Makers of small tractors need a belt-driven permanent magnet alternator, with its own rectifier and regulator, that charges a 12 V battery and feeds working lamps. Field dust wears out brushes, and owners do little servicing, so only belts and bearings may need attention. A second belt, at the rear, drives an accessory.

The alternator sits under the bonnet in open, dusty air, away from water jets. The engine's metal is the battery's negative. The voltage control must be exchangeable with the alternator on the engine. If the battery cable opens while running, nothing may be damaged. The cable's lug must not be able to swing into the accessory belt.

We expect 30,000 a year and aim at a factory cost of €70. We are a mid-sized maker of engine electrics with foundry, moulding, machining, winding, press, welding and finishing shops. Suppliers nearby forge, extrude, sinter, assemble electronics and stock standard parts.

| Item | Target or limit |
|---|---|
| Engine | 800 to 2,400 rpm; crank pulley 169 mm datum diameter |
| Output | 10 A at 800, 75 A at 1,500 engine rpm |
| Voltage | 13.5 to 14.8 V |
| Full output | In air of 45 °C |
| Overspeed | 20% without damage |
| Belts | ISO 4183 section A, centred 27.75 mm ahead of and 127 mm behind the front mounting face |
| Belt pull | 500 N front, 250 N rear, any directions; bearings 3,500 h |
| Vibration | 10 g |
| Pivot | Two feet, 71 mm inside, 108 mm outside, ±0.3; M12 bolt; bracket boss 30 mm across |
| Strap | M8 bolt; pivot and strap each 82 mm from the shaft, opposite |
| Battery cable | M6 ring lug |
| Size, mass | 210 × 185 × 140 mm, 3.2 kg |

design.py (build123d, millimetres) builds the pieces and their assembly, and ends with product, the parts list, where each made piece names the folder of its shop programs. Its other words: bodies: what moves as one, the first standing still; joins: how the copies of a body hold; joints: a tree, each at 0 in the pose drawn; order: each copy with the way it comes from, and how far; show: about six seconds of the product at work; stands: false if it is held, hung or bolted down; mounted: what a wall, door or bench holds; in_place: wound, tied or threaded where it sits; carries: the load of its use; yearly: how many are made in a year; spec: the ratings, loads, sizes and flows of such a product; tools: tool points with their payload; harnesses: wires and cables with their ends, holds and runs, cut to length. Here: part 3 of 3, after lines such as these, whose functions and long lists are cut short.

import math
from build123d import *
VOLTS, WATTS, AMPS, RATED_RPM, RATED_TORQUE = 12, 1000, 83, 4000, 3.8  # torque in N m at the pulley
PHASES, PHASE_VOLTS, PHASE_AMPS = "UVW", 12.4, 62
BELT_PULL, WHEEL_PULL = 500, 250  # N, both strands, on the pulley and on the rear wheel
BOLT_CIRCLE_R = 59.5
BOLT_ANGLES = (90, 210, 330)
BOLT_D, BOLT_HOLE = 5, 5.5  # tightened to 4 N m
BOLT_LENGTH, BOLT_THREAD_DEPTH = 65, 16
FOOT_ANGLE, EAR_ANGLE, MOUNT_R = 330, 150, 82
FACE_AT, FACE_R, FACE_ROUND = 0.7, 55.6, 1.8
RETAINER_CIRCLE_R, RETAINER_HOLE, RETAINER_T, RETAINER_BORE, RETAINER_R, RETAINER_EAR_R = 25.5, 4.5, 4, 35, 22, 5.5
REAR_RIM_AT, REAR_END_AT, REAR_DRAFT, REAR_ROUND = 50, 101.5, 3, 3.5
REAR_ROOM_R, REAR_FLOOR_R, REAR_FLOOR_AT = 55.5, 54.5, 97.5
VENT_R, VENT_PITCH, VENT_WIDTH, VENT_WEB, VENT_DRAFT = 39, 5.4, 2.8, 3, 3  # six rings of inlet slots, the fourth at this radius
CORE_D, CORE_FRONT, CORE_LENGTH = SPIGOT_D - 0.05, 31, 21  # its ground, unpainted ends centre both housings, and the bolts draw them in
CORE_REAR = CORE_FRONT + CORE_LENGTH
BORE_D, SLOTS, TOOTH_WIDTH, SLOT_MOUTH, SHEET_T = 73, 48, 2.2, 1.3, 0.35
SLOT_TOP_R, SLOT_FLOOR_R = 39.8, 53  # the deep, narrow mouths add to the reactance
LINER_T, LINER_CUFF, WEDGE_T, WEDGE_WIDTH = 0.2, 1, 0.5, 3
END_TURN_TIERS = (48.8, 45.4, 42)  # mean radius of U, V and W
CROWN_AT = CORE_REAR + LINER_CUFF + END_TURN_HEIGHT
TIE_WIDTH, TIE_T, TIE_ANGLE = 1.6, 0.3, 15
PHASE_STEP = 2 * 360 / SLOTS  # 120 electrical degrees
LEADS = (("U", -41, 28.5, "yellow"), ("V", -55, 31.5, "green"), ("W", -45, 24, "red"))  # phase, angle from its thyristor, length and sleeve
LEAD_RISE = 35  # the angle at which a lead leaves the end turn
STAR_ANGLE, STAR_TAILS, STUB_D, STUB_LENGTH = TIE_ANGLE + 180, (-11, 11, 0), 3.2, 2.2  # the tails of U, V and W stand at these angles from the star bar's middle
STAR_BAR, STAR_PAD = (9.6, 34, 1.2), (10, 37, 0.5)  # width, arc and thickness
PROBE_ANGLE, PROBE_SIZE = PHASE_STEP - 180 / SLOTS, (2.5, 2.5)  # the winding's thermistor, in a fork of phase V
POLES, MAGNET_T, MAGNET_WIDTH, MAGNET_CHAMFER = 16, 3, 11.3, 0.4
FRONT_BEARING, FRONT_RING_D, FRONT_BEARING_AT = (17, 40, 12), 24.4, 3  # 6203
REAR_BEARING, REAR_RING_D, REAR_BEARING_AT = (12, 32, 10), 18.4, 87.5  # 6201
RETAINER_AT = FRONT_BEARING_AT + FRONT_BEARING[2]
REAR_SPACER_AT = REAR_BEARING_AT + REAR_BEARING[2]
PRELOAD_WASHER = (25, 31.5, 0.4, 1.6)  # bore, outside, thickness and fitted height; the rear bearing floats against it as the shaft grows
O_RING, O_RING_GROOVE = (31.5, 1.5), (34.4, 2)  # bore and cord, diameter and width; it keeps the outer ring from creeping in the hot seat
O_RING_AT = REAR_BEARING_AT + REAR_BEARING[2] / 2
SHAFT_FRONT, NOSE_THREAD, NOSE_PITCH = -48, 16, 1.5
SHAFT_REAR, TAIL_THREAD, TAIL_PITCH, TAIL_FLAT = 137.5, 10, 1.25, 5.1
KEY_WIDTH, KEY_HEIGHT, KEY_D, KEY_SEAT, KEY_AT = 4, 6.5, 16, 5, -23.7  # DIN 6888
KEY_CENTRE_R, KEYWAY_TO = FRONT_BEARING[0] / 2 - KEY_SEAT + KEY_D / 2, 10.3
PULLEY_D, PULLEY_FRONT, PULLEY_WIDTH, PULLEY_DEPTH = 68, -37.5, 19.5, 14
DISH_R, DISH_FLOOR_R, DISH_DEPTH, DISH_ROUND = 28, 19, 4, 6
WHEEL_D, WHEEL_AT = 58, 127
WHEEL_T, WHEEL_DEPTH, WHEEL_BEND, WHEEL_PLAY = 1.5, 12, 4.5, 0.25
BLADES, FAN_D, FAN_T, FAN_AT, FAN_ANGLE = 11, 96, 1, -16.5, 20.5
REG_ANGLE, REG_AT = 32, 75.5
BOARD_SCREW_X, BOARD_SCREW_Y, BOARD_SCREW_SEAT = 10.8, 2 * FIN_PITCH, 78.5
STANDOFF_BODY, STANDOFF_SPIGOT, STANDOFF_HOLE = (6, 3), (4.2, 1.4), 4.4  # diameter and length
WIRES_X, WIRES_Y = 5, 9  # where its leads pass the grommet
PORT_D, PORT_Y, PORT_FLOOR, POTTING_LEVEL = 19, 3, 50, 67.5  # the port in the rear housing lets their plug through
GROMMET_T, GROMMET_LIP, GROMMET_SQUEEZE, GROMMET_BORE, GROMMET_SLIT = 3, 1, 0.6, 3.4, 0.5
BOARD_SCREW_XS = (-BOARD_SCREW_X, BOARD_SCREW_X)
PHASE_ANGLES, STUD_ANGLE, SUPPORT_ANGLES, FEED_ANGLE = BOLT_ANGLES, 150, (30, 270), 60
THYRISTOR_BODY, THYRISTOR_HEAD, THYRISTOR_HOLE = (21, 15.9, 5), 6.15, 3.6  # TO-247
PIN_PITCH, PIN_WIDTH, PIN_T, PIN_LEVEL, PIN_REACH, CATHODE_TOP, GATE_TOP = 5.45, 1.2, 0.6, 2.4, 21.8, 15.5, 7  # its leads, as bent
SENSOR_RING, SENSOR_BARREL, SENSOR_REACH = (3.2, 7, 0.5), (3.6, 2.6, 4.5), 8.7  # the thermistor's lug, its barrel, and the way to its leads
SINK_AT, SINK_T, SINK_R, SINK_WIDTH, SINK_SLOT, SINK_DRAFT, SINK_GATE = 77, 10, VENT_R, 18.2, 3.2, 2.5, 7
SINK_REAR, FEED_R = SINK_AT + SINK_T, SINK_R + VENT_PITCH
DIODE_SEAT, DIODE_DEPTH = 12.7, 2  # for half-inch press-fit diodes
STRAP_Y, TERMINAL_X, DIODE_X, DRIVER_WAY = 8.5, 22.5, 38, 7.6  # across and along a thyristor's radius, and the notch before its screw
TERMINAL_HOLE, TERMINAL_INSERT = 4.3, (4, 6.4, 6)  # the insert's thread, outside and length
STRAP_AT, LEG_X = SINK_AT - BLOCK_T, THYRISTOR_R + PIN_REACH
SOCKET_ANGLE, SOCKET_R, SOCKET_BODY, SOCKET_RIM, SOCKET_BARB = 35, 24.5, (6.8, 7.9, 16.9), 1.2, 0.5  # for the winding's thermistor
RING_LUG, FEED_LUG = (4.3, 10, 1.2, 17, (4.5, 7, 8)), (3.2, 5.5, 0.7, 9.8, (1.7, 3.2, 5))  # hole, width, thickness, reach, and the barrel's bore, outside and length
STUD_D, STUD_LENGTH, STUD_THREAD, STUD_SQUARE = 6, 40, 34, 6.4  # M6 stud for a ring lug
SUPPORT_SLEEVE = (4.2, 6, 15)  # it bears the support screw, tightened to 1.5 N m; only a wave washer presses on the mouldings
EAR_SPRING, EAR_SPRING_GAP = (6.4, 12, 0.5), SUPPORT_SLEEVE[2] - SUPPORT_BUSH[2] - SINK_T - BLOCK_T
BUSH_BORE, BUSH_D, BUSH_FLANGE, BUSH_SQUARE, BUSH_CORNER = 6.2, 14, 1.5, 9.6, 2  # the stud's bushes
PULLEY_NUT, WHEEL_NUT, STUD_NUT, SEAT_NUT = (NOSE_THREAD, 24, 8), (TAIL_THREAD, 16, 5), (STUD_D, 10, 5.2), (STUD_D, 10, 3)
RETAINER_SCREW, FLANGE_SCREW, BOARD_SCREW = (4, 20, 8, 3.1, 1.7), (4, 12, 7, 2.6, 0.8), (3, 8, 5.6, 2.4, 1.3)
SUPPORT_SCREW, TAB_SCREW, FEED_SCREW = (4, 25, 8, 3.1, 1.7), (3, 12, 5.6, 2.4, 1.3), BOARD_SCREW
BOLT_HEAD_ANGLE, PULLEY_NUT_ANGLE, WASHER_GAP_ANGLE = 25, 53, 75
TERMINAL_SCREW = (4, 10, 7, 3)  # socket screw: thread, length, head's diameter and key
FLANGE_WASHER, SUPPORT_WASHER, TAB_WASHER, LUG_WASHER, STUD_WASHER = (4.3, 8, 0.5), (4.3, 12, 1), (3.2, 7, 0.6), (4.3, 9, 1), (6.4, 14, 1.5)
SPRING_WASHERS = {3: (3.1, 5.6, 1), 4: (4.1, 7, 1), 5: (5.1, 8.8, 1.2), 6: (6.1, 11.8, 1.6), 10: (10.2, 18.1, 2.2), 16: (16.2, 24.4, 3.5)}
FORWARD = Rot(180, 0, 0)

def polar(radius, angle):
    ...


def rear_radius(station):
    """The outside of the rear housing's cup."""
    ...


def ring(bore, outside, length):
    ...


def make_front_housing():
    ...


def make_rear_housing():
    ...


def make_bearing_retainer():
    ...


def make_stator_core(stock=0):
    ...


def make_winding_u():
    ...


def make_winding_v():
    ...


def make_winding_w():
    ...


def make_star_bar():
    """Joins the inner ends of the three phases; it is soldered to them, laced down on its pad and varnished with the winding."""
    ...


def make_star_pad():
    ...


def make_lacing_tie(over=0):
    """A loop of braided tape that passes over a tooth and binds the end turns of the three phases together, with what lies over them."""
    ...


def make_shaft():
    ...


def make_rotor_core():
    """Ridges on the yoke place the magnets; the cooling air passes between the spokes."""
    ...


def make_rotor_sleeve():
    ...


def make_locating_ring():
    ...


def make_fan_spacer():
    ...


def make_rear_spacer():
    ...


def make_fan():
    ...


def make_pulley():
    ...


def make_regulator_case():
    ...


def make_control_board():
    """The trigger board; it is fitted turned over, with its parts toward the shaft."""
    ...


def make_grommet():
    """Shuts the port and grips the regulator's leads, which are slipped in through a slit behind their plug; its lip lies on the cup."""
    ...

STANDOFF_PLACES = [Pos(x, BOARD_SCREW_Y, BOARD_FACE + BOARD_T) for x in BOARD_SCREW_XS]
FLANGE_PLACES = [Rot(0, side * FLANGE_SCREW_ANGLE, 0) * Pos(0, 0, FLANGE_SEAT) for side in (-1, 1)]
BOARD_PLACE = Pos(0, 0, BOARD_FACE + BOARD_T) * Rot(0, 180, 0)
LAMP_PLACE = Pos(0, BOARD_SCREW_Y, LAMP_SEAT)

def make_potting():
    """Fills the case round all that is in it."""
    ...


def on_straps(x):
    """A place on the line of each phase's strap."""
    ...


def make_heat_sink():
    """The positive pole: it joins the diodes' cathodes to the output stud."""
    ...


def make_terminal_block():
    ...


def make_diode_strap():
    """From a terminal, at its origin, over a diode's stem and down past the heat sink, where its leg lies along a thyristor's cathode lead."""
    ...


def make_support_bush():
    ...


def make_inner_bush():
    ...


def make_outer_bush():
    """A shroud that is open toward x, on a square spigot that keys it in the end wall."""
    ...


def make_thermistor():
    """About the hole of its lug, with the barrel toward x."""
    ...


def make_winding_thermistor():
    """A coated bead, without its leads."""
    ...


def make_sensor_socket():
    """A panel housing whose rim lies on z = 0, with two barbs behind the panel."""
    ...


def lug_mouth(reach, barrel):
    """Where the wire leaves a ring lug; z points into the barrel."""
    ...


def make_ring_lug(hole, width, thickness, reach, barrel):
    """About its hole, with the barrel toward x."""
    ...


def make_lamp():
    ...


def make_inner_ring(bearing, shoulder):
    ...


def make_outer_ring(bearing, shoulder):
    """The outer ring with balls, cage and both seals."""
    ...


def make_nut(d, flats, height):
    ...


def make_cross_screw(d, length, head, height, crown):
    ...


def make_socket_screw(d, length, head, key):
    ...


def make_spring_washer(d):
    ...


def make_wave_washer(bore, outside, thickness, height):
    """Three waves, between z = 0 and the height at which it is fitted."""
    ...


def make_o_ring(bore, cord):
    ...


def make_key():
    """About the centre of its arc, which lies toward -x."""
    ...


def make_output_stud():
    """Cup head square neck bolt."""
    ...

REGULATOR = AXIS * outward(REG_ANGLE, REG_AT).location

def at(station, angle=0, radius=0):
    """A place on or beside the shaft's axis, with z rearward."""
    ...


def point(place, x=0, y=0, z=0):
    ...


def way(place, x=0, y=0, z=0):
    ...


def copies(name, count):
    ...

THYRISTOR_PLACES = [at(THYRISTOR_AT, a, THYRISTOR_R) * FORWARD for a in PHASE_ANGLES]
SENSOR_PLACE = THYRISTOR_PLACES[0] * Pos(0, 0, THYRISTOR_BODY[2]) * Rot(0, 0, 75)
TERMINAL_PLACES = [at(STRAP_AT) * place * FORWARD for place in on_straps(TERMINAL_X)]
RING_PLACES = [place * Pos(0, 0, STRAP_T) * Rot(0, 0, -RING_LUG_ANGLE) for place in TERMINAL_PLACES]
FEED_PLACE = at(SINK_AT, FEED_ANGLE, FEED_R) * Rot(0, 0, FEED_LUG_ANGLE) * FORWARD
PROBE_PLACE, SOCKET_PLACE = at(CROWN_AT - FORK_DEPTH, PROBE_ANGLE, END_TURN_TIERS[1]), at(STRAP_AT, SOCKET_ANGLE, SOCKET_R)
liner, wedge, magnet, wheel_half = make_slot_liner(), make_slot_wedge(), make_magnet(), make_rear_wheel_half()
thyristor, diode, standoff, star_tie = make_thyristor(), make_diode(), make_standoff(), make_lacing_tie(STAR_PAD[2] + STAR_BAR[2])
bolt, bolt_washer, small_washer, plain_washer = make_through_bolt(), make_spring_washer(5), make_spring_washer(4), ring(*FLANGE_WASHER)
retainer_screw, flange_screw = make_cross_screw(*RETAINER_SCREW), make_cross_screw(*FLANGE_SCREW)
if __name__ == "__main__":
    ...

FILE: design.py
    board_screw, tab_screw, support_screw = make_cross_screw(*BOARD_SCREW), make_cross_screw(*TAB_SCREW), make_cross_screw(*SUPPORT_SCREW)
    tie, strap, insert, support_bush = make_lacing_tie(), make_diode_strap(), ring(*TERMINAL_INSERT), make_support_bush()
    terminal_screw, ring_lug = make_socket_screw(*TERMINAL_SCREW), make_ring_lug(*RING_LUG)
    tab_washer, lug_washer, stud_washer = ring(*TAB_WASHER), ring(*LUG_WASHER), ring(*STUD_WASHER)
    support_sleeve, ear_spring, support_washer = ring(*SUPPORT_SLEEVE), ring(*EAR_SPRING), ring(*SUPPORT_WASHER)
    slot_angles = [(k + 0.5) * 360 / SLOTS for k in range(SLOTS)]
    tie_angles = [TIE_ANGLE + k * 360 / POLES for k in range(POLES)]
    tie_places = [at(CORE_REAR + LINER_CUFF, a) for a in tie_angles if a != STAR_ANGLE] + [at(CORE_FRONT - LINER_CUFF, a) * FORWARD for a in tie_angles]
    tab_seats = [place * Pos(0, 0, THYRISTOR_BODY[2] + lug) for place, lug in zip(THYRISTOR_PLACES, (SENSOR_RING[2], 0, 0))]
    support_seats = [at(STRAP_AT - EAR_SPRING_GAP, a, SINK_R) * FORWARD for a in SUPPORT_ANGLES]
    flange_seats = [REGULATOR * place for place in FLANGE_PLACES]
    dish_floor, wheel_rear, stud_seat = PULLEY_FRONT + DISH_DEPTH, WHEEL_AT + WHEEL_T, REAR_END_AT + BUSH_FLANGE
    lug_seat = stud_seat + STUD_WASHER[2] + SEAT_NUT[2]

    assembly = Compound(children=[
        at(0) * make_front_housing(),  # Front housing-1
        at(0) * make_rear_housing(),  # Rear housing-1
        *[at(FACE_AT, a, BOLT_CIRCLE_R) * FORWARD * bolt_washer for a in BOLT_ANGLES],  # Bolt spring washer
        *[at(FACE_AT - SPRING_WASHERS[5][2], a, BOLT_CIRCLE_R) * Rot(0, 0, BOLT_HEAD_ANGLE) * FORWARD * bolt for a in BOLT_ANGLES],  # Through bolt
        at(FRONT_BEARING_AT) * make_outer_ring(FRONT_BEARING, FRONT_RING_D),  # Front bearing outer ring-1
        at(FRONT_BEARING_AT) * make_inner_ring(FRONT_BEARING, FRONT_RING_D),  # Front bearing inner ring-1
        at(REAR_BEARING_AT) * make_outer_ring(REAR_BEARING, REAR_RING_D),  # Rear bearing outer ring-1
        at(REAR_BEARING_AT) * make_inner_ring(REAR_BEARING, REAR_RING_D),  # Rear bearing inner ring-1
        at(REAR_SPACER_AT) * make_wave_washer(*PRELOAD_WASHER),  # Bearing wave washer-1
        at(O_RING_AT) * make_o_ring(*O_RING),  # Bearing O-ring-1
        at(RETAINER_AT, BOLT_ANGLES[0]) * make_bearing_retainer(),  # Bearing retainer-1
        *[at(FACE_AT, a, RETAINER_CIRCLE_R) * FORWARD * small_washer for a in BOLT_ANGLES],  # Small spring washer
        *[at(FACE_AT - SPRING_WASHERS[4][2], a, RETAINER_CIRCLE_R) * FORWARD * retainer_screw for a in BOLT_ANGLES],  # Retainer screw

        at(CORE_FRONT) * make_stator_core(),  # Stator core-1
        *[at(CORE_FRONT, a) * liner for a in slot_angles],  # Slot liner
        *[at(CORE_FRONT - LINER_CUFF, a, SLOT_TOP_R) * wedge for a in slot_angles],  # Slot wedge
        at(CORE_FRONT) * make_winding_u(),  # Winding U-1

        at(CORE_FRONT, PHASE_STEP) * make_winding_v(),  # Winding V-1
        at(CORE_FRONT, 2 * PHASE_STEP) * make_winding_w(),  # Winding W-1
        at(CROWN_AT, STAR_ANGLE) * make_star_pad(),  # Star pad-1
        at(CROWN_AT + STAR_PAD[2], STAR_ANGLE) * make_star_bar(),  # Star bar-1
        PROBE_PLACE * make_winding_thermistor(),  # Winding thermistor-1
        *[place * tie for place in tie_places],  # Lacing tie
        *[at(CORE_REAR + LINER_CUFF, STAR_ANGLE + side * 360 / SLOTS) * star_tie for side in (-1, 1)],  # Star tie

        at(0, FAN_ANGLE) * make_shaft(),  # Shaft-1
        at(CORE_FRONT) * make_rotor_core(),  # Rotor core-1
        *[at(CORE_FRONT, k * 360 / POLES) * magnet for k in range(POLES)],  # Magnet
        at(CORE_FRONT) * make_rotor_sleeve(),  # Rotor sleeve-1
        at(RETAINER_AT) * make_locating_ring(),  # Locating ring-1
        at(FAN_AT + FAN_T) * make_fan_spacer(),  # Fan spacer-1
        at(KEY_AT, FAN_ANGLE, KEY_CENTRE_R) * make_key(),  # Half-moon key-1
        at(FAN_AT, FAN_ANGLE) * make_fan(),  # Fan-1
        at(PULLEY_FRONT, FAN_ANGLE) * make_pulley(),  # Pulley-1
        at(dish_floor, WASHER_GAP_ANGLE) * FORWARD * make_spring_washer(16),  # Pulley spring washer-1
        at(dish_floor - SPRING_WASHERS[16][2], PULLEY_NUT_ANGLE) * FORWARD * make_nut(*PULLEY_NUT),  # Pulley nut-1
        at(REAR_SPACER_AT) * make_rear_spacer(),  # Rear spacer-1
        at(WHEEL_AT, FAN_ANGLE) * FORWARD * wheel_half,  # Rear wheel half-1
        at(WHEEL_AT, FAN_ANGLE) * wheel_half,  # Rear wheel half-2
        at(wheel_rear) * make_spring_washer(TAIL_THREAD),  # Wheel spring washer-1
        at(wheel_rear + SPRING_WASHERS[TAIL_THREAD][2]) * make_nut(*WHEEL_NUT),  # Wheel nut-1

        REGULATOR * make_regulator_case(),  # Regulator case-1
        *[seat * plain_washer for seat in flange_seats],  # Flange washer
        *[seat * Pos(0, 0, FLANGE_WASHER[2]) * small_washer for seat in flange_seats],  # Small spring washer
        *[seat * Pos(0, 0, FLANGE_WASHER[2] + SPRING_WASHERS[4][2]) * flange_screw for seat in flange_seats],  # Flange screw
        REGULATOR * BOARD_PLACE * make_control_board(),  # Control board-1
        *[REGULATOR * place * standoff for place in STANDOFF_PLACES],  # Standoff
        *[REGULATOR * Pos(x, BOARD_SCREW_Y, BOARD_SCREW_SEAT) * board_screw for x in BOARD_SCREW_XS],  # Board screw
        REGULATOR * LAMP_PLACE * make_lamp(),  # Charge lamp-1
        REGULATOR * make_potting(),  # Potting-1
        REGULATOR * make_grommet(),  # Grommet-1

        *[place * thyristor for place in THYRISTOR_PLACES],  # Thyristor
        SENSOR_PLACE * make_thermistor(),  # Thermistor-1
        *[seat * tab_washer for seat in tab_seats],  # Tab washer
        *[seat * Pos(0, 0, TAB_WASHER[2]) * tab_screw for seat in tab_seats],  # Tab screw
        at(SINK_AT) * make_heat_sink(),  # Heat sink-1
        *[at(SINK_REAR - DIODE_DEPTH) * place * FORWARD * diode for place in on_straps(DIODE_X)],  # Power diode
        at(SINK_AT) * make_terminal_block(),  # Terminal block-1
        *[place * FORWARD * insert for place in TERMINAL_PLACES],  # Terminal insert
        SOCKET_PLACE * make_sensor_socket(),  # Sensor socket-1
        *[place * strap for place in TERMINAL_PLACES],  # Diode strap
        *[place * ring_lug for place in RING_PLACES],  # Ring lug
        *[place * Pos(0, 0, RING_LUG[2]) * lug_washer for place in RING_PLACES],  # Lug washer
        *[place * Pos(0, 0, RING_LUG[2] + LUG_WASHER[2]) * terminal_screw for place in RING_PLACES],  # Terminal screw
        FEED_PLACE * make_ring_lug(*FEED_LUG),  # Feed lug-1
        FEED_PLACE * Pos(0, 0, FEED_LUG[2]) * make_spring_washer(3),  # Feed spring washer-1
        FEED_PLACE * Pos(0, 0, FEED_LUG[2] + SPRING_WASHERS[3][2]) * make_cross_screw(*FEED_SCREW),  # Feed screw-1
        *[at(SINK_REAR, a, SINK_R) * FORWARD * support_bush for a in SUPPORT_ANGLES],  # Support bush
        *[seat * FORWARD * support_sleeve for seat in support_seats],  # Support sleeve
        *[at(STRAP_AT, a, SINK_R) * FORWARD * ear_spring for a in SUPPORT_ANGLES],  # Support wave washer
        *[seat * support_washer for seat in support_seats],  # Support washer
        *[seat * Pos(0, 0, SUPPORT_WASHER[2]) * small_washer for seat in support_seats],  # Small spring washer
        *[seat * Pos(0, 0, SUPPORT_WASHER[2] + SPRING_WASHERS[4][2]) * support_screw for seat in support_seats],  # Support screw

        at(SINK_AT, STUD_ANGLE, SINK_R) * FORWARD * make_output_stud(),  # Output stud-1
        *[at(station, STUD_ANGLE, SINK_R) * stud_washer for station in (SINK_REAR, stud_seat)],  # Stud washer
        at(SINK_REAR + STUD_WASHER[2], STUD_ANGLE, SINK_R) * make_nut(*STUD_NUT),  # Stud nut-1
        at(REAR_FLOOR_AT, STUD_ANGLE, SINK_R) * make_inner_bush(),  # Inner bush-1
        at(REAR_END_AT, STUD_ANGLE, SINK_R) * make_outer_bush(),  # Outer bush-1
        at(stud_seat + STUD_WASHER[2], STUD_ANGLE, SINK_R) * make_nut(*SEAT_NUT),  # Seat nut-1
        at(lug_seat, STUD_ANGLE, SINK_R) * make_spring_washer(6),  # Terminal spring washer-1
        at(lug_seat + SPRING_WASHERS[6][2], STUD_ANGLE, SINK_R) * make_nut(*STUD_NUT),  # Terminal nut-1
    ])

FRONT, REAR = [0, -1, 0], [0, 1, 0]
OUT, IN = way(REGULATOR, z=1), way(REGULATOR, z=-1)
TIES = copies("Lacing tie", 2 * POLES - 1) + copies("Star tie", 2)
FLANGE_WAYS = [way(REGULATOR * place, z=1) for place in FLANGE_PLACES]


def made(folder, material, finish):
    return {"folder": folder, "material": material, "finish": finish}


def spring_washer(standard, d):
    return {"bought": f"spring lock washer {standard} M{d}", "material": "spring steel", "finish": "zinc steel"}


def conical_washer(d):
    return {"bought": f"conical spring washer DIN 6796 M{d}", "material": "spring steel", "finish": "zinc steel"}


def male(d, pitch, start, length):
    return [{"male": True, "d": d, "pitch": pitch, "from": [0, 0, -start], "to": [0, 0, -length]}]


def coil_end(phase, angle, toward):
    """A tail that leaves the end turns at a slant; its brazed joint there counts as part of the winding"""
    crown = at(CROWN_AT, angle, END_TURN_TIERS[PHASES.index(phase)])
    (run, rise), (x, _, z) = polar(1, LEAD_RISE), toward.position - crown.position
    return {"on": f"Winding {phase}-1", "by": "lead", "at": point(crown), "out": list(Vector(x, 0, z).normalized() * run + Vector(REAR) * rise)}


def phase_leads():
    """The tail at one end of each phase is crimped in a ring lug."""
    for k, ((phase, aside, length, colour), angle, place) in enumerate(zip(LEADS, PHASE_ANGLES, RING_PLACES), 1):
        mouth = place * lug_mouth(*RING_LUG[3:])
        yield {"name": f"Phase lead {phase}", "after": f"Ring lug-{k}",
               "ends": {"coil": coil_end(phase, angle + aside, mouth),
                        "lug": {"on": f"Diode strap-{k}", "drawn": f"Ring lug-{k}", "by": "ring M4", "mm2": 10, "at": point(mouth), "out": way(mouth, z=-1),
                                "after": f"Terminal screw-{k}"}},
               "runs": [["coil", length, "lug"]],
               "wires": [[phase, "coil.1", "lug.1", f"AWG8 silicone {colour}", PHASE_AMPS]]}


def sensor_leads():
    """The leads of the winding's thermistor end in a plug, so that the stator parts from the rectifier."""
    ends = {"probe": {"on": "Winding thermistor-1", "by": "lead", "at": point(PROBE_PLACE, z=PROBE_SIZE[1]), "out": REAR, "row": way(PROBE_PLACE, y=1), "pitch": 1.2},
            "plug": {"on": "Sensor socket-1", "by": "Micro-Fit 2", "at": point(SOCKET_PLACE, z=-SOCKET_RIM), "out": FRONT, "row": way(SOCKET_PLACE, x=1), "after": "Terminal screw-1"}}
    return {"name": "Sensor leads", "after": "Lacing tie-1", "ends": ends, "runs": [["probe", 34, "plug"]],
            "wires": [[net, f"probe.{pin}", f"plug.{pin}", "AWG24 PTFE white", 0.001] for pin, net in enumerate(("B+", "PTC"), 1)]}


def regulator_leads():
    """The rectifier is wired on the bench; dabs of silicone hold the leads on the heat sink's outer rib. Six go out through the grommet
    to a locking plug, and lie in a loop under the regulator, so that this can be lifted off and unplugged."""
    def on_rib(angle, lift=0.7):
        return at(SINK_REAR + lift, angle, FEED_R + VENT_PITCH / 2)

    def dab(*where):
        return {"by": "glue", "on": "Heat sink-1", "at": point(on_rib(*where)), "along": way(on_rib(*where), y=1)}

    mouth = FEED_PLACE * lug_mouth(*FEED_LUG[3:])
    ends = {"board": {"board": "Control board-1", "ref": "J1", "out": IN},
            "feed": {"on": "Heat sink-1", "drawn": "Feed lug-1", "by": "ring M3", "at": point(mouth), "out": way(mouth, z=-1)},
            "sensor": {"on": "Thermistor-1", "by": "lead", "at": point(SENSOR_PLACE, SENSOR_REACH, 0, SENSOR_BARREL[1] / 2), "out": way(SENSOR_PLACE, x=1),
                       "row": way(SENSOR_PLACE, y=1), "pitch": 1.3},
            "socket": {"on": "Sensor socket-1", "by": "lead", "at": point(SOCKET_PLACE, z=SOCKET_BODY[2] - SOCKET_RIM), "out": REAR, "row": way(SOCKET_PLACE, y=1), "pitch": 3}}
    for k, (phase, place) in enumerate(zip(PHASES, THYRISTOR_PLACES), 1):
        ends[phase] = {"on": f"Thyristor-{k}", "by": "solder", "at": point(place, PIN_REACH - PIN_T / 2, PIN_PITCH + PIN_WIDTH / 2, GATE_TOP - 1), "out": way(place, -0.3, 1)}
    ends["W"].update(at=point(place, PIN_REACH - PIN_T / 2, PIN_PITCH - PIN_WIDTH / 2, GATE_TOP - 1), out=way(place, -0.6, -1, 0.4))
    holds = {"grommet": {"by": "Grommet-1", "at": point(REGULATOR, WIRES_X, WIRES_Y, rear_radius(REG_AT + WIRES_Y) - GROMMET_LIP), "along": IN, "after": "Grommet-1"},
             "a": dab(56, 1.5), "b": dab(110), "c": dab(135), "d": dab(175), "e": dab(12), "f": dab(352)}
    loop = [point(REGULATOR, x, y, POTTING_LEVEL - 5) for x, y in ((0, -7), (10, -10), (17, -3), (13, 6))]
    runs = [["board", 68, *loop, "grommet", 23, "a", 46, *[point(on_rib(a)) for a in (75, 92)], "b", 21, "c", 33.5, point(on_rib(STUD_ANGLE)), "d", 24, "V"], ["a", 23, "U"], ["a", 22, "sensor"],
            ["a", 35, "socket"], ["grommet", 23, "feed"], ["grommet", 30, "e", 17, "f", 24, "W"]]
    signals = [["B+", "board.2", "socket.1", "white", 0.001], ["PTC", "socket.2", "sensor.1", "white", 0.001], ["HOT", "board.6", "sensor.2", "white", 0.001],
               *[[f"GATE_{phase}", f"board.{pin}", f"{phase}.1", colour, 0.07] for pin, (phase, colour) in enumerate(zip(PHASES, ("yellow", "green", "brown")), 3)]]
    return {"name": "Regulator leads", "after": "Feed screw-1", "ends": ends, "holds": holds, "runs": runs,
            "wires": [["OUTPUT", "board.1", "feed.1", "AWG22 PTFE red", 0.2], *[[*link, f"AWG24 PTFE {colour}", amps] for *link, colour, amps in signals]]}


def put(names, side, travel):
    return {"put": [names] if isinstance(names, str) else names, "from": side, "travel": travel}


product = {
    "name": "Belt-driven permanent magnet alternator, 12 V, 1 kW",
    "yearly": 30000,
    "pieces": {
        "Front housing": made("front_housing", "aluminium A380", "aluminium"),
        "Rear housing": made("rear_housing", "aluminium A380", "aluminium"),
        "Bearing retainer": made("bearing_retainer", "structural steel S355", "zinc steel"),
        "Stator core": made("stator_core", "electrical steel M270-35A", "#9c2410 paint"),  # 60 welded laminations as one piece
        "Slot liner": made("slot_liner", "aramid paper", "white plastic"),  # class H, like the wedges, the enamel and the varnish
        "Slot wedge": made("slot_wedge", "aramid paper", "#b89a6a plastic"),
        **{f"Winding {p}": made(f"winding_{p.lower()}", "copper winding", "copper") for p in PHASES},
        "Star bar": made("star_bar", "copper ETP", "copper"),
        "Star pad": made("star_pad", "aramid paper", "#b89a6a plastic"),
        "Shaft": made("shaft", "steel C45", "steel"),
        "Rotor core": made("rotor_core", "electrical steel M270-35A", "black paint"),  # 60 interlocked laminations as one piece
        "Magnet": made("magnet", "magnet NdFeB", "nickel"),  # grade 35UH, 180 C; north and south outward in turn
        "Rotor sleeve": made("rotor_sleeve", "stainless steel 304", "stainless steel"),
        "Locating ring": made("locating_ring", "steel C45", "blackened steel"),
        "Fan spacer": made("fan_spacer", "steel C45", "zinc steel"),
        "Rear spacer": made("rear_spacer", "aluminium 6061-T6", "aluminium"),
        "Fan": made("fan", "steel DC01", "zinc steel"),
        "Pulley": made("pulley", "cast iron", "blackened steel"),
        "Rear wheel half": made("rear_wheel_half", "structural steel S355", "brass"),  # the finish is yellow-passivated zinc
        "Regulator case": made("regulator_case", "aluminium A380", "aluminium"),
        "Control board": made("control_board", "FR4", "green plastic"),
        "Potting": made("potting", "cast epoxy", "black plastic"),
        "Grommet": made("grommet", "silicone", "black rubber"),
        "Heat sink": made("heat_sink", "aluminium A380", "aluminium"),
        "Terminal block": made("terminal_block", "BMC", "black plastic"),
        "Diode strap": made("diode_strap", "copper ETP", "tin"),
        "Support bush": made("support_bush", "BMC", "black plastic"),
        "Inner bush": made("inner_bush", "BMC", "black plastic"),
        "Outer bush": made("outer_bush", "BMC", "#a01c14 plastic"),
        "Front bearing outer ring": {"bought": "BEARING 6203", "grams": 47},  # seals and grease for 150 C; 65 g complete
        "Front bearing inner ring": {"bought": "BEARING 6203", "grams": 18},
        "Rear bearing outer ring": {"bought": "BEARING 6201", "grams": 27},  # seals and grease for 150 C; 37 g complete
        "Rear bearing inner ring": {"bought": "BEARING 6201", "grams": 10},
        "Bearing wave washer": {"bought": "wave spring washer 25 x 31.5 x 0.4, free height 2.8, 70 N at 1.6", "material": "spring steel", "finish": "blackened steel"},
        "Bearing O-ring": {"bought": f"ORING {O_RING[0]}x{O_RING[1]}", "material": "rubber FKM"},
        "Through bolt": {"bought": f"ISO4017 M{BOLT_D}x{BOLT_LENGTH}"},
        "Retainer screw": {"bought": "ISO7045 M4x20"},
        "Board screw": {"bought": "ISO7045 M3x8"},
        "Tab screw": {"bought": "ISO7045 M3x12"},
        "Terminal screw": {"bought": "ISO4762 M4x10"},
        "Feed screw": {"bought": "ISO7045 M3x8"},
        "Support screw": {"bought": "ISO7045 M4x25"},
        "Support sleeve": {"bought": "steel spacer sleeve for M4, 4.2 x 6 x 15", "material": "steel", "finish": "zinc steel"},
        "Support wave washer": {"bought": "DIN137 M6"},
        "Support washer": {"bought": "large washer ISO 7093 M4", "material": "steel", "finish": "zinc steel"},
        "Ring lug": {"bought": "ring crimp lug 8 mm2 for M4", "material": "copper", "finish": "tin"},
        "Feed lug": {"bought": "ring crimp lug 0.5 mm2 for M3", "material": "copper", "finish": "tin"},
        "Terminal insert": {"bought": "knurled brass mould-in insert M4 x 6", "material": "brass", "finish": "brass",
                            "threads": [{"male": False, "d": 4, "pitch": 0.7, "from": [0, 0, 0], "to": [0, 0, TERMINAL_INSERT[2]]}]},
        "Tab washer": conical_washer(3),
        "Lug washer": conical_washer(4),
        "Feed spring washer": spring_washer("DIN 7980", 3),
        "Flange screw": {"bought": "cross-recessed cheese head screw ISO 7048 M4x12", "material": "steel", "finish": "zinc steel", "threads": male(4, 0.7, 0, 12)},
        "Flange washer": {"bought": "small washer ISO 7092 M4", "material": "steel", "finish": "zinc steel"},
        "Small spring washer": spring_washer("DIN 7980", 4),
        "Bolt spring washer": spring_washer("DIN 7980", 5),
        "Terminal spring washer": spring_washer("DIN 127", 6),
        "Wheel spring washer": spring_washer("DIN 127", TAIL_THREAD),
        "Pulley spring washer": spring_washer("DIN 7980", 16),
        "Pulley nut": {"bought": f"ISO4035 M{NOSE_THREAD}x{NOSE_PITCH}"},
        "Wheel nut": {"bought": f"ISO4035 M{TAIL_THREAD}x{TAIL_PITCH}"},
        **dict.fromkeys(("Lacing tie", "Star tie"), {"bought": f"braided aramid lacing cord {TIE_WIDTH} x {TIE_T}", "material": "fabric", "finish": "#e8dcc0 plastic"}),
        "Half-moon key": {"bought": f"Woodruff key DIN 6888 {KEY_WIDTH} x {KEY_HEIGHT}", "material": "steel", "finish": "steel"},
        "Output stud": {"bought": f"cup head square neck bolt ISO 8678 M{STUD_D}x{STUD_LENGTH}, fully threaded, tinned brass", "material": "brass", "finish": "tin", "threads": male(STUD_D, 1, STUD_LENGTH - STUD_THREAD, STUD_LENGTH)},
        "Stud washer": conical_washer(6),
        "Stud nut": {"bought": "ISO4032 M6"},
        "Seat nut": {"bought": "ISO4035 M6"},
        "Terminal nut": {"bought": "ISO4032 M6"},
        "Standoff": {"bought": f"solder-in threaded spacer M3 x {STANDOFF_BODY[1]}, tinned steel", "material": "steel", "finish": "tin",
                     "threads": [{"male": False, "d": 3, "pitch": 0.5, "from": [0, 0, STANDOFF_BODY[1]], "to": [0, 0, -STANDOFF_SPIGOT[1]]}]},
        # Its tinned back is screwed to the freshly milled seat, on a film of electrical joint compound
        "Thyristor": {"bought": "thyristor TO-247 80 A mean 400 V, gate 50 mA, 150 C junction, back on anode", "finish": "black plastic", "grams": 6},
        "Thermistor": {"bought": "PTC limit temperature sensor on an M3 ring lug, with leads, 100 ohm cold, 4k7 at 125 C", "finish": "tin", "grams": 0.3},
        "Winding thermistor": {"bought": "PTC motor protection sensor DIN 44081, with leads, 100 ohm cold, 4k7 at 165 C", "finish": "white plastic", "grams": 0.1},
        "Sensor socket": {"bought": "Micro-Fit 2-way panel connector with leads", "finish": "black plastic", "grams": 0.8},
        "Power diode": {"bought": "press-fit rectifier diode 60 A 200 V, 200 C junction, knurled can on cathode", "material": "copper", "finish": "nickel", "grams": 6.5},
        "Charge lamp": {"bought": "red light-emitting diode 3 mm, 2 V 10 mA", "finish": "#b0141c plastic", "grams": 0.15},
    },
    "bodies": {
        "frame": ["Rear housing-1", "Front housing-1"],
        "rotor": ["Shaft-1", "Rotor core-1", *copies("Magnet", POLES), "Rotor sleeve-1", "Locating ring-1", "Front bearing inner ring-1",
                  "Fan spacer-1", "Half-moon key-1", "Fan-1", "Pulley-1", "Pulley spring washer-1", "Pulley nut-1", "Rear bearing inner ring-1",
                  "Rear spacer-1", *copies("Rear wheel half", 2), "Wheel spring washer-1", "Wheel nut-1"],
    },
    "joins": [
        ["Rotor core-1", "Shaft-1", "press"],
        *[[name, other, "glue"] for name in copies("Magnet", POLES) for other in ("Rotor core-1", "Rotor sleeve-1")],
        ["Rear bearing inner ring-1", "Shaft-1", "press"],
        ["Half-moon key-1", "Shaft-1", "press"],
        ["Rear wheel half-1", "Rear wheel half-2", "weld"],  # spot welds
        # Varnish bonds the wound stator
        *[[name, "Stator core-1", "glue"] for name in copies("Slot liner", SLOTS) + copies("Slot wedge", SLOTS)],
        *[[f"Winding {p}-1", f"Slot liner-{2 * k + 3}", "glue"] for k, p in enumerate(PHASES)],
        ["Winding thermistor-1", "Winding V-1", "glue"], ["Star pad-1", "Winding W-1", "glue"],
        *[[name, "Winding W-1", "tie"] for name in TIES],
        *[[name, "Control board-1", "solder"] for name in ("Charge lamp-1", *copies("Standoff", 2))],
        *[[name, "Heat sink-1", "press"] for name in copies("Power diode", 3)],
        *[["Terminal block-1", name, "overmould"] for name in copies("Terminal insert", 3)],
        # Star point, stems and cathode leads have a solder that melts at 300 C
        *[["Star bar-1", f"Winding {p}-1", "solder"] for p in PHASES],
        *[[f"Diode strap-{k}", f"{valve}-{k}", "solder"] for k in (1, 2, 3) for valve in ("Power diode", "Thyristor")],
        ["Thermistor-1", "Thyristor-1", "glue"],
        ["Sensor socket-1", "Terminal block-1", "snap"],
        ["Potting-1", "Regulator case-1", "glue"],
        ["Grommet-1", "Rear housing-1", "press"],
    ],
    "joints": [{"name": "shaft", "type": "hinge", "on": "frame", "moves": "rotor", "at": point(at(FRONT_BEARING_AT + FRONT_BEARING[2] / 2)), "axis": REAR}],
    # Source: the three windings in star, 12.4 V unloaded, 40 uH and 62 A a phase at 533 Hz; each reaches its terminal by an AWG8 lead.
    # Output: 14 V, 83 A from the terminals through straps, diodes, heat sink and M6 stud, and back through feet, rear housing, thyristors and straps.
    # Control board: 0.2 A from the heat sink by the feed lead, its plug and a 3 A fuse, earthed by its standoffs; three leads go to the gates,
    # and two to the thermistors, which are in series.
    "harnesses": [*phase_leads(), sensor_leads(), regulator_leads()],
    "order": [
        {"group": "terminals", "steps": [{"put": copies("Terminal insert", 3)}, put("Terminal block-1", REAR, 15)]},  # it is moulded round them
        {"group": "sensed thyristor", "steps": [{"put": ["Thyristor-1"]}, put("Thermistor-1", FRONT, 15)]},
        # The rectifier is soldered in a jig that stands for the housing's floor, wired and tested; it goes in and comes out whole
        {"group": "rectifier", "steps": [
            {"put": ["Heat sink-1"]}, put(copies("Power diode", 3), REAR, 20), put("Output stud-1", FRONT, 45),
            *[put(name, REAR, 35) for name in ("Stud washer-1", "Stud nut-1", "Inner bush-1")],
            *[put(names, FRONT, 25) for names in ("@terminals", "Sensor socket-1", copies("Diode strap", 3), "Feed lug-1", "Feed spring washer-1")],
            *[put(names, REAR, 20) for names in (copies("Support bush", 2), "@sensed thyristor", copies("Thyristor", 3)[1:])], put("Feed screw-1", FRONT, 25)]},
        {"group": "board", "steps": [{"put": ["Control board-1"]}, put(copies("Standoff", 2), OUT, 15), put("Charge lamp-1", OUT, 15)]},
        {"group": "regulator", "steps": [
            {"put": ["Regulator case-1"]}, put("@board", IN, 45), put(copies("Board screw", 2), OUT, 20), {"put": ["Potting-1"], "in_place": "poured"}]},
        {"group": "stator", "steps": [
            {"put": ["Stator core-1"]}, put(copies("Slot liner", SLOTS), FRONT, 30),
            *[{"put": [f"Winding {p}-1"], "in_place": "wound"} for p in PHASES], put(copies("Slot wedge", SLOTS), FRONT, 45),
            *[put(name, REAR, 15) for name in ("Star pad-1", "Star bar-1", "Winding thermistor-1")], {"put": TIES, "in_place": "tied"}, put(copies("Ring lug", 3), REAR, 15)]},
        {"group": "rotor", "steps": [
            {"put": ["Shaft-1"]}, put("Rotor core-1", FRONT, 110), put(copies("Magnet", POLES), FRONT, 30),
            put("Rotor sleeve-1", FRONT, 110), put(["Rear bearing inner ring-1", "Rear bearing outer ring-1"], REAR, 60), put("Locating ring-1", FRONT, 80)]},
        {"group": "drive end", "steps": [
            {"put": ["Front housing-1"]}, put(["Front bearing inner ring-1", "Front bearing outer ring-1"], REAR, 40), put("Bearing retainer-1", REAR, 30),
            put(copies("Small spring washer", 3), FRONT, 10), put(copies("Retainer screw", 3), FRONT, 30)]},
        {"group": "rear wheel", "steps": [{"put": ["Rear wheel half-1"]}, put("Rear wheel half-2", REAR, 15)]},
        {"put": ["Rear housing-1"]},
        put("Bearing wave washer-1", FRONT, 60), put("Bearing O-ring-1", FRONT, 60), put("@rectifier", FRONT, 75),
        *[put(names, FRONT, 60) for names in (copies("Tab washer", 3), copies("Tab screw", 3), copies("Support sleeve", 2), copies("Support wave washer", 2),
                                              copies("Support washer", 2), copies("Small spring washer", 7)[5:], copies("Support screw", 2))],
        put("Grommet-1", OUT, 20),
        *[put(name, REAR, 25) for name in ("Outer bush-1", "Stud washer-2", "Seat nut-1", "Terminal spring washer-1", "Terminal nut-1")],
        # The lugs are laid between their pegs and screwed down, and the thermistor is plugged in, in plain view through the stator's bore
        put("@stator", FRONT, 45), put(copies("Lug washer", 3), FRONT, 65), put(copies("Terminal screw", 3), FRONT, 65),
        # A fixture holds the shaft by its centres against the magnets' pull, and a pin aligns the feet, until the bolts are tight
        put("@rotor", FRONT, 140), put("@drive end", FRONT, 90), put(copies("Bolt spring washer", 3), FRONT, 10), put(copies("Through bolt", 3), FRONT, 80),
        put("Fan spacer-1", FRONT, 60), put("Half-moon key-1", way(at(0, FAN_ANGLE), x=1), 15),
        *[put(name, FRONT, 50) for name in ("Fan-1", "Pulley-1", "Pulley spring washer-1", "Pulley nut-1")],
        *[put(name, REAR, 50) for name in ("Rear spacer-1", "@rear wheel", "Wheel spring washer-1", "Wheel nut-1")],
        # The regulator is plugged in and screwed on last, from outside
        put("@regulator", OUT, 50),
        *[put(name, side, 20) for k, side in enumerate(FLANGE_WAYS) for name in (f"Flange washer-{k + 1}", f"Small spring washer-{k + 4}", f"Flange screw-{k + 1}")],
    ],
    "show": [{"move": {"shaft": 360}, "seconds": 1.5}, {"light": True, "seconds": 0.5}, {"move": {"shaft": 2160}, "seconds": 4, "steady": True}],
    "stands": False,
    "mounted": ["Front housing-1", "Rear housing-1"],
    "carries": [{"on": wheel, "newtons": pull, "way": way(at(0, FOOT_ANGLE - 90), x=1)}
                for wheel, pull in ((["Pulley-1"], BELT_PULL), (copies("Rear wheel half", 2), WHEEL_PULL))],
    "spec": {
        "grams": 2500,
        "volts": VOLTS, "amps": AMPS, "watts": WATTS, "hz": RATED_RPM * POLES // 120, "ka": 0.15, "watts_lost": 420, "cooling": "AF", "ip": 0,  # ka and the loss are estimates
        "mates": [["Output stud-1", "stud M6"]],
        "swap": {"pull": way(at(0, EAR_ANGLE), x=1), "grip": "Front housing-1", "live": False, "tools": True},
        "loads": [{"joint": "shaft", "newton_metres": RATED_TORQUE}],
    },
}
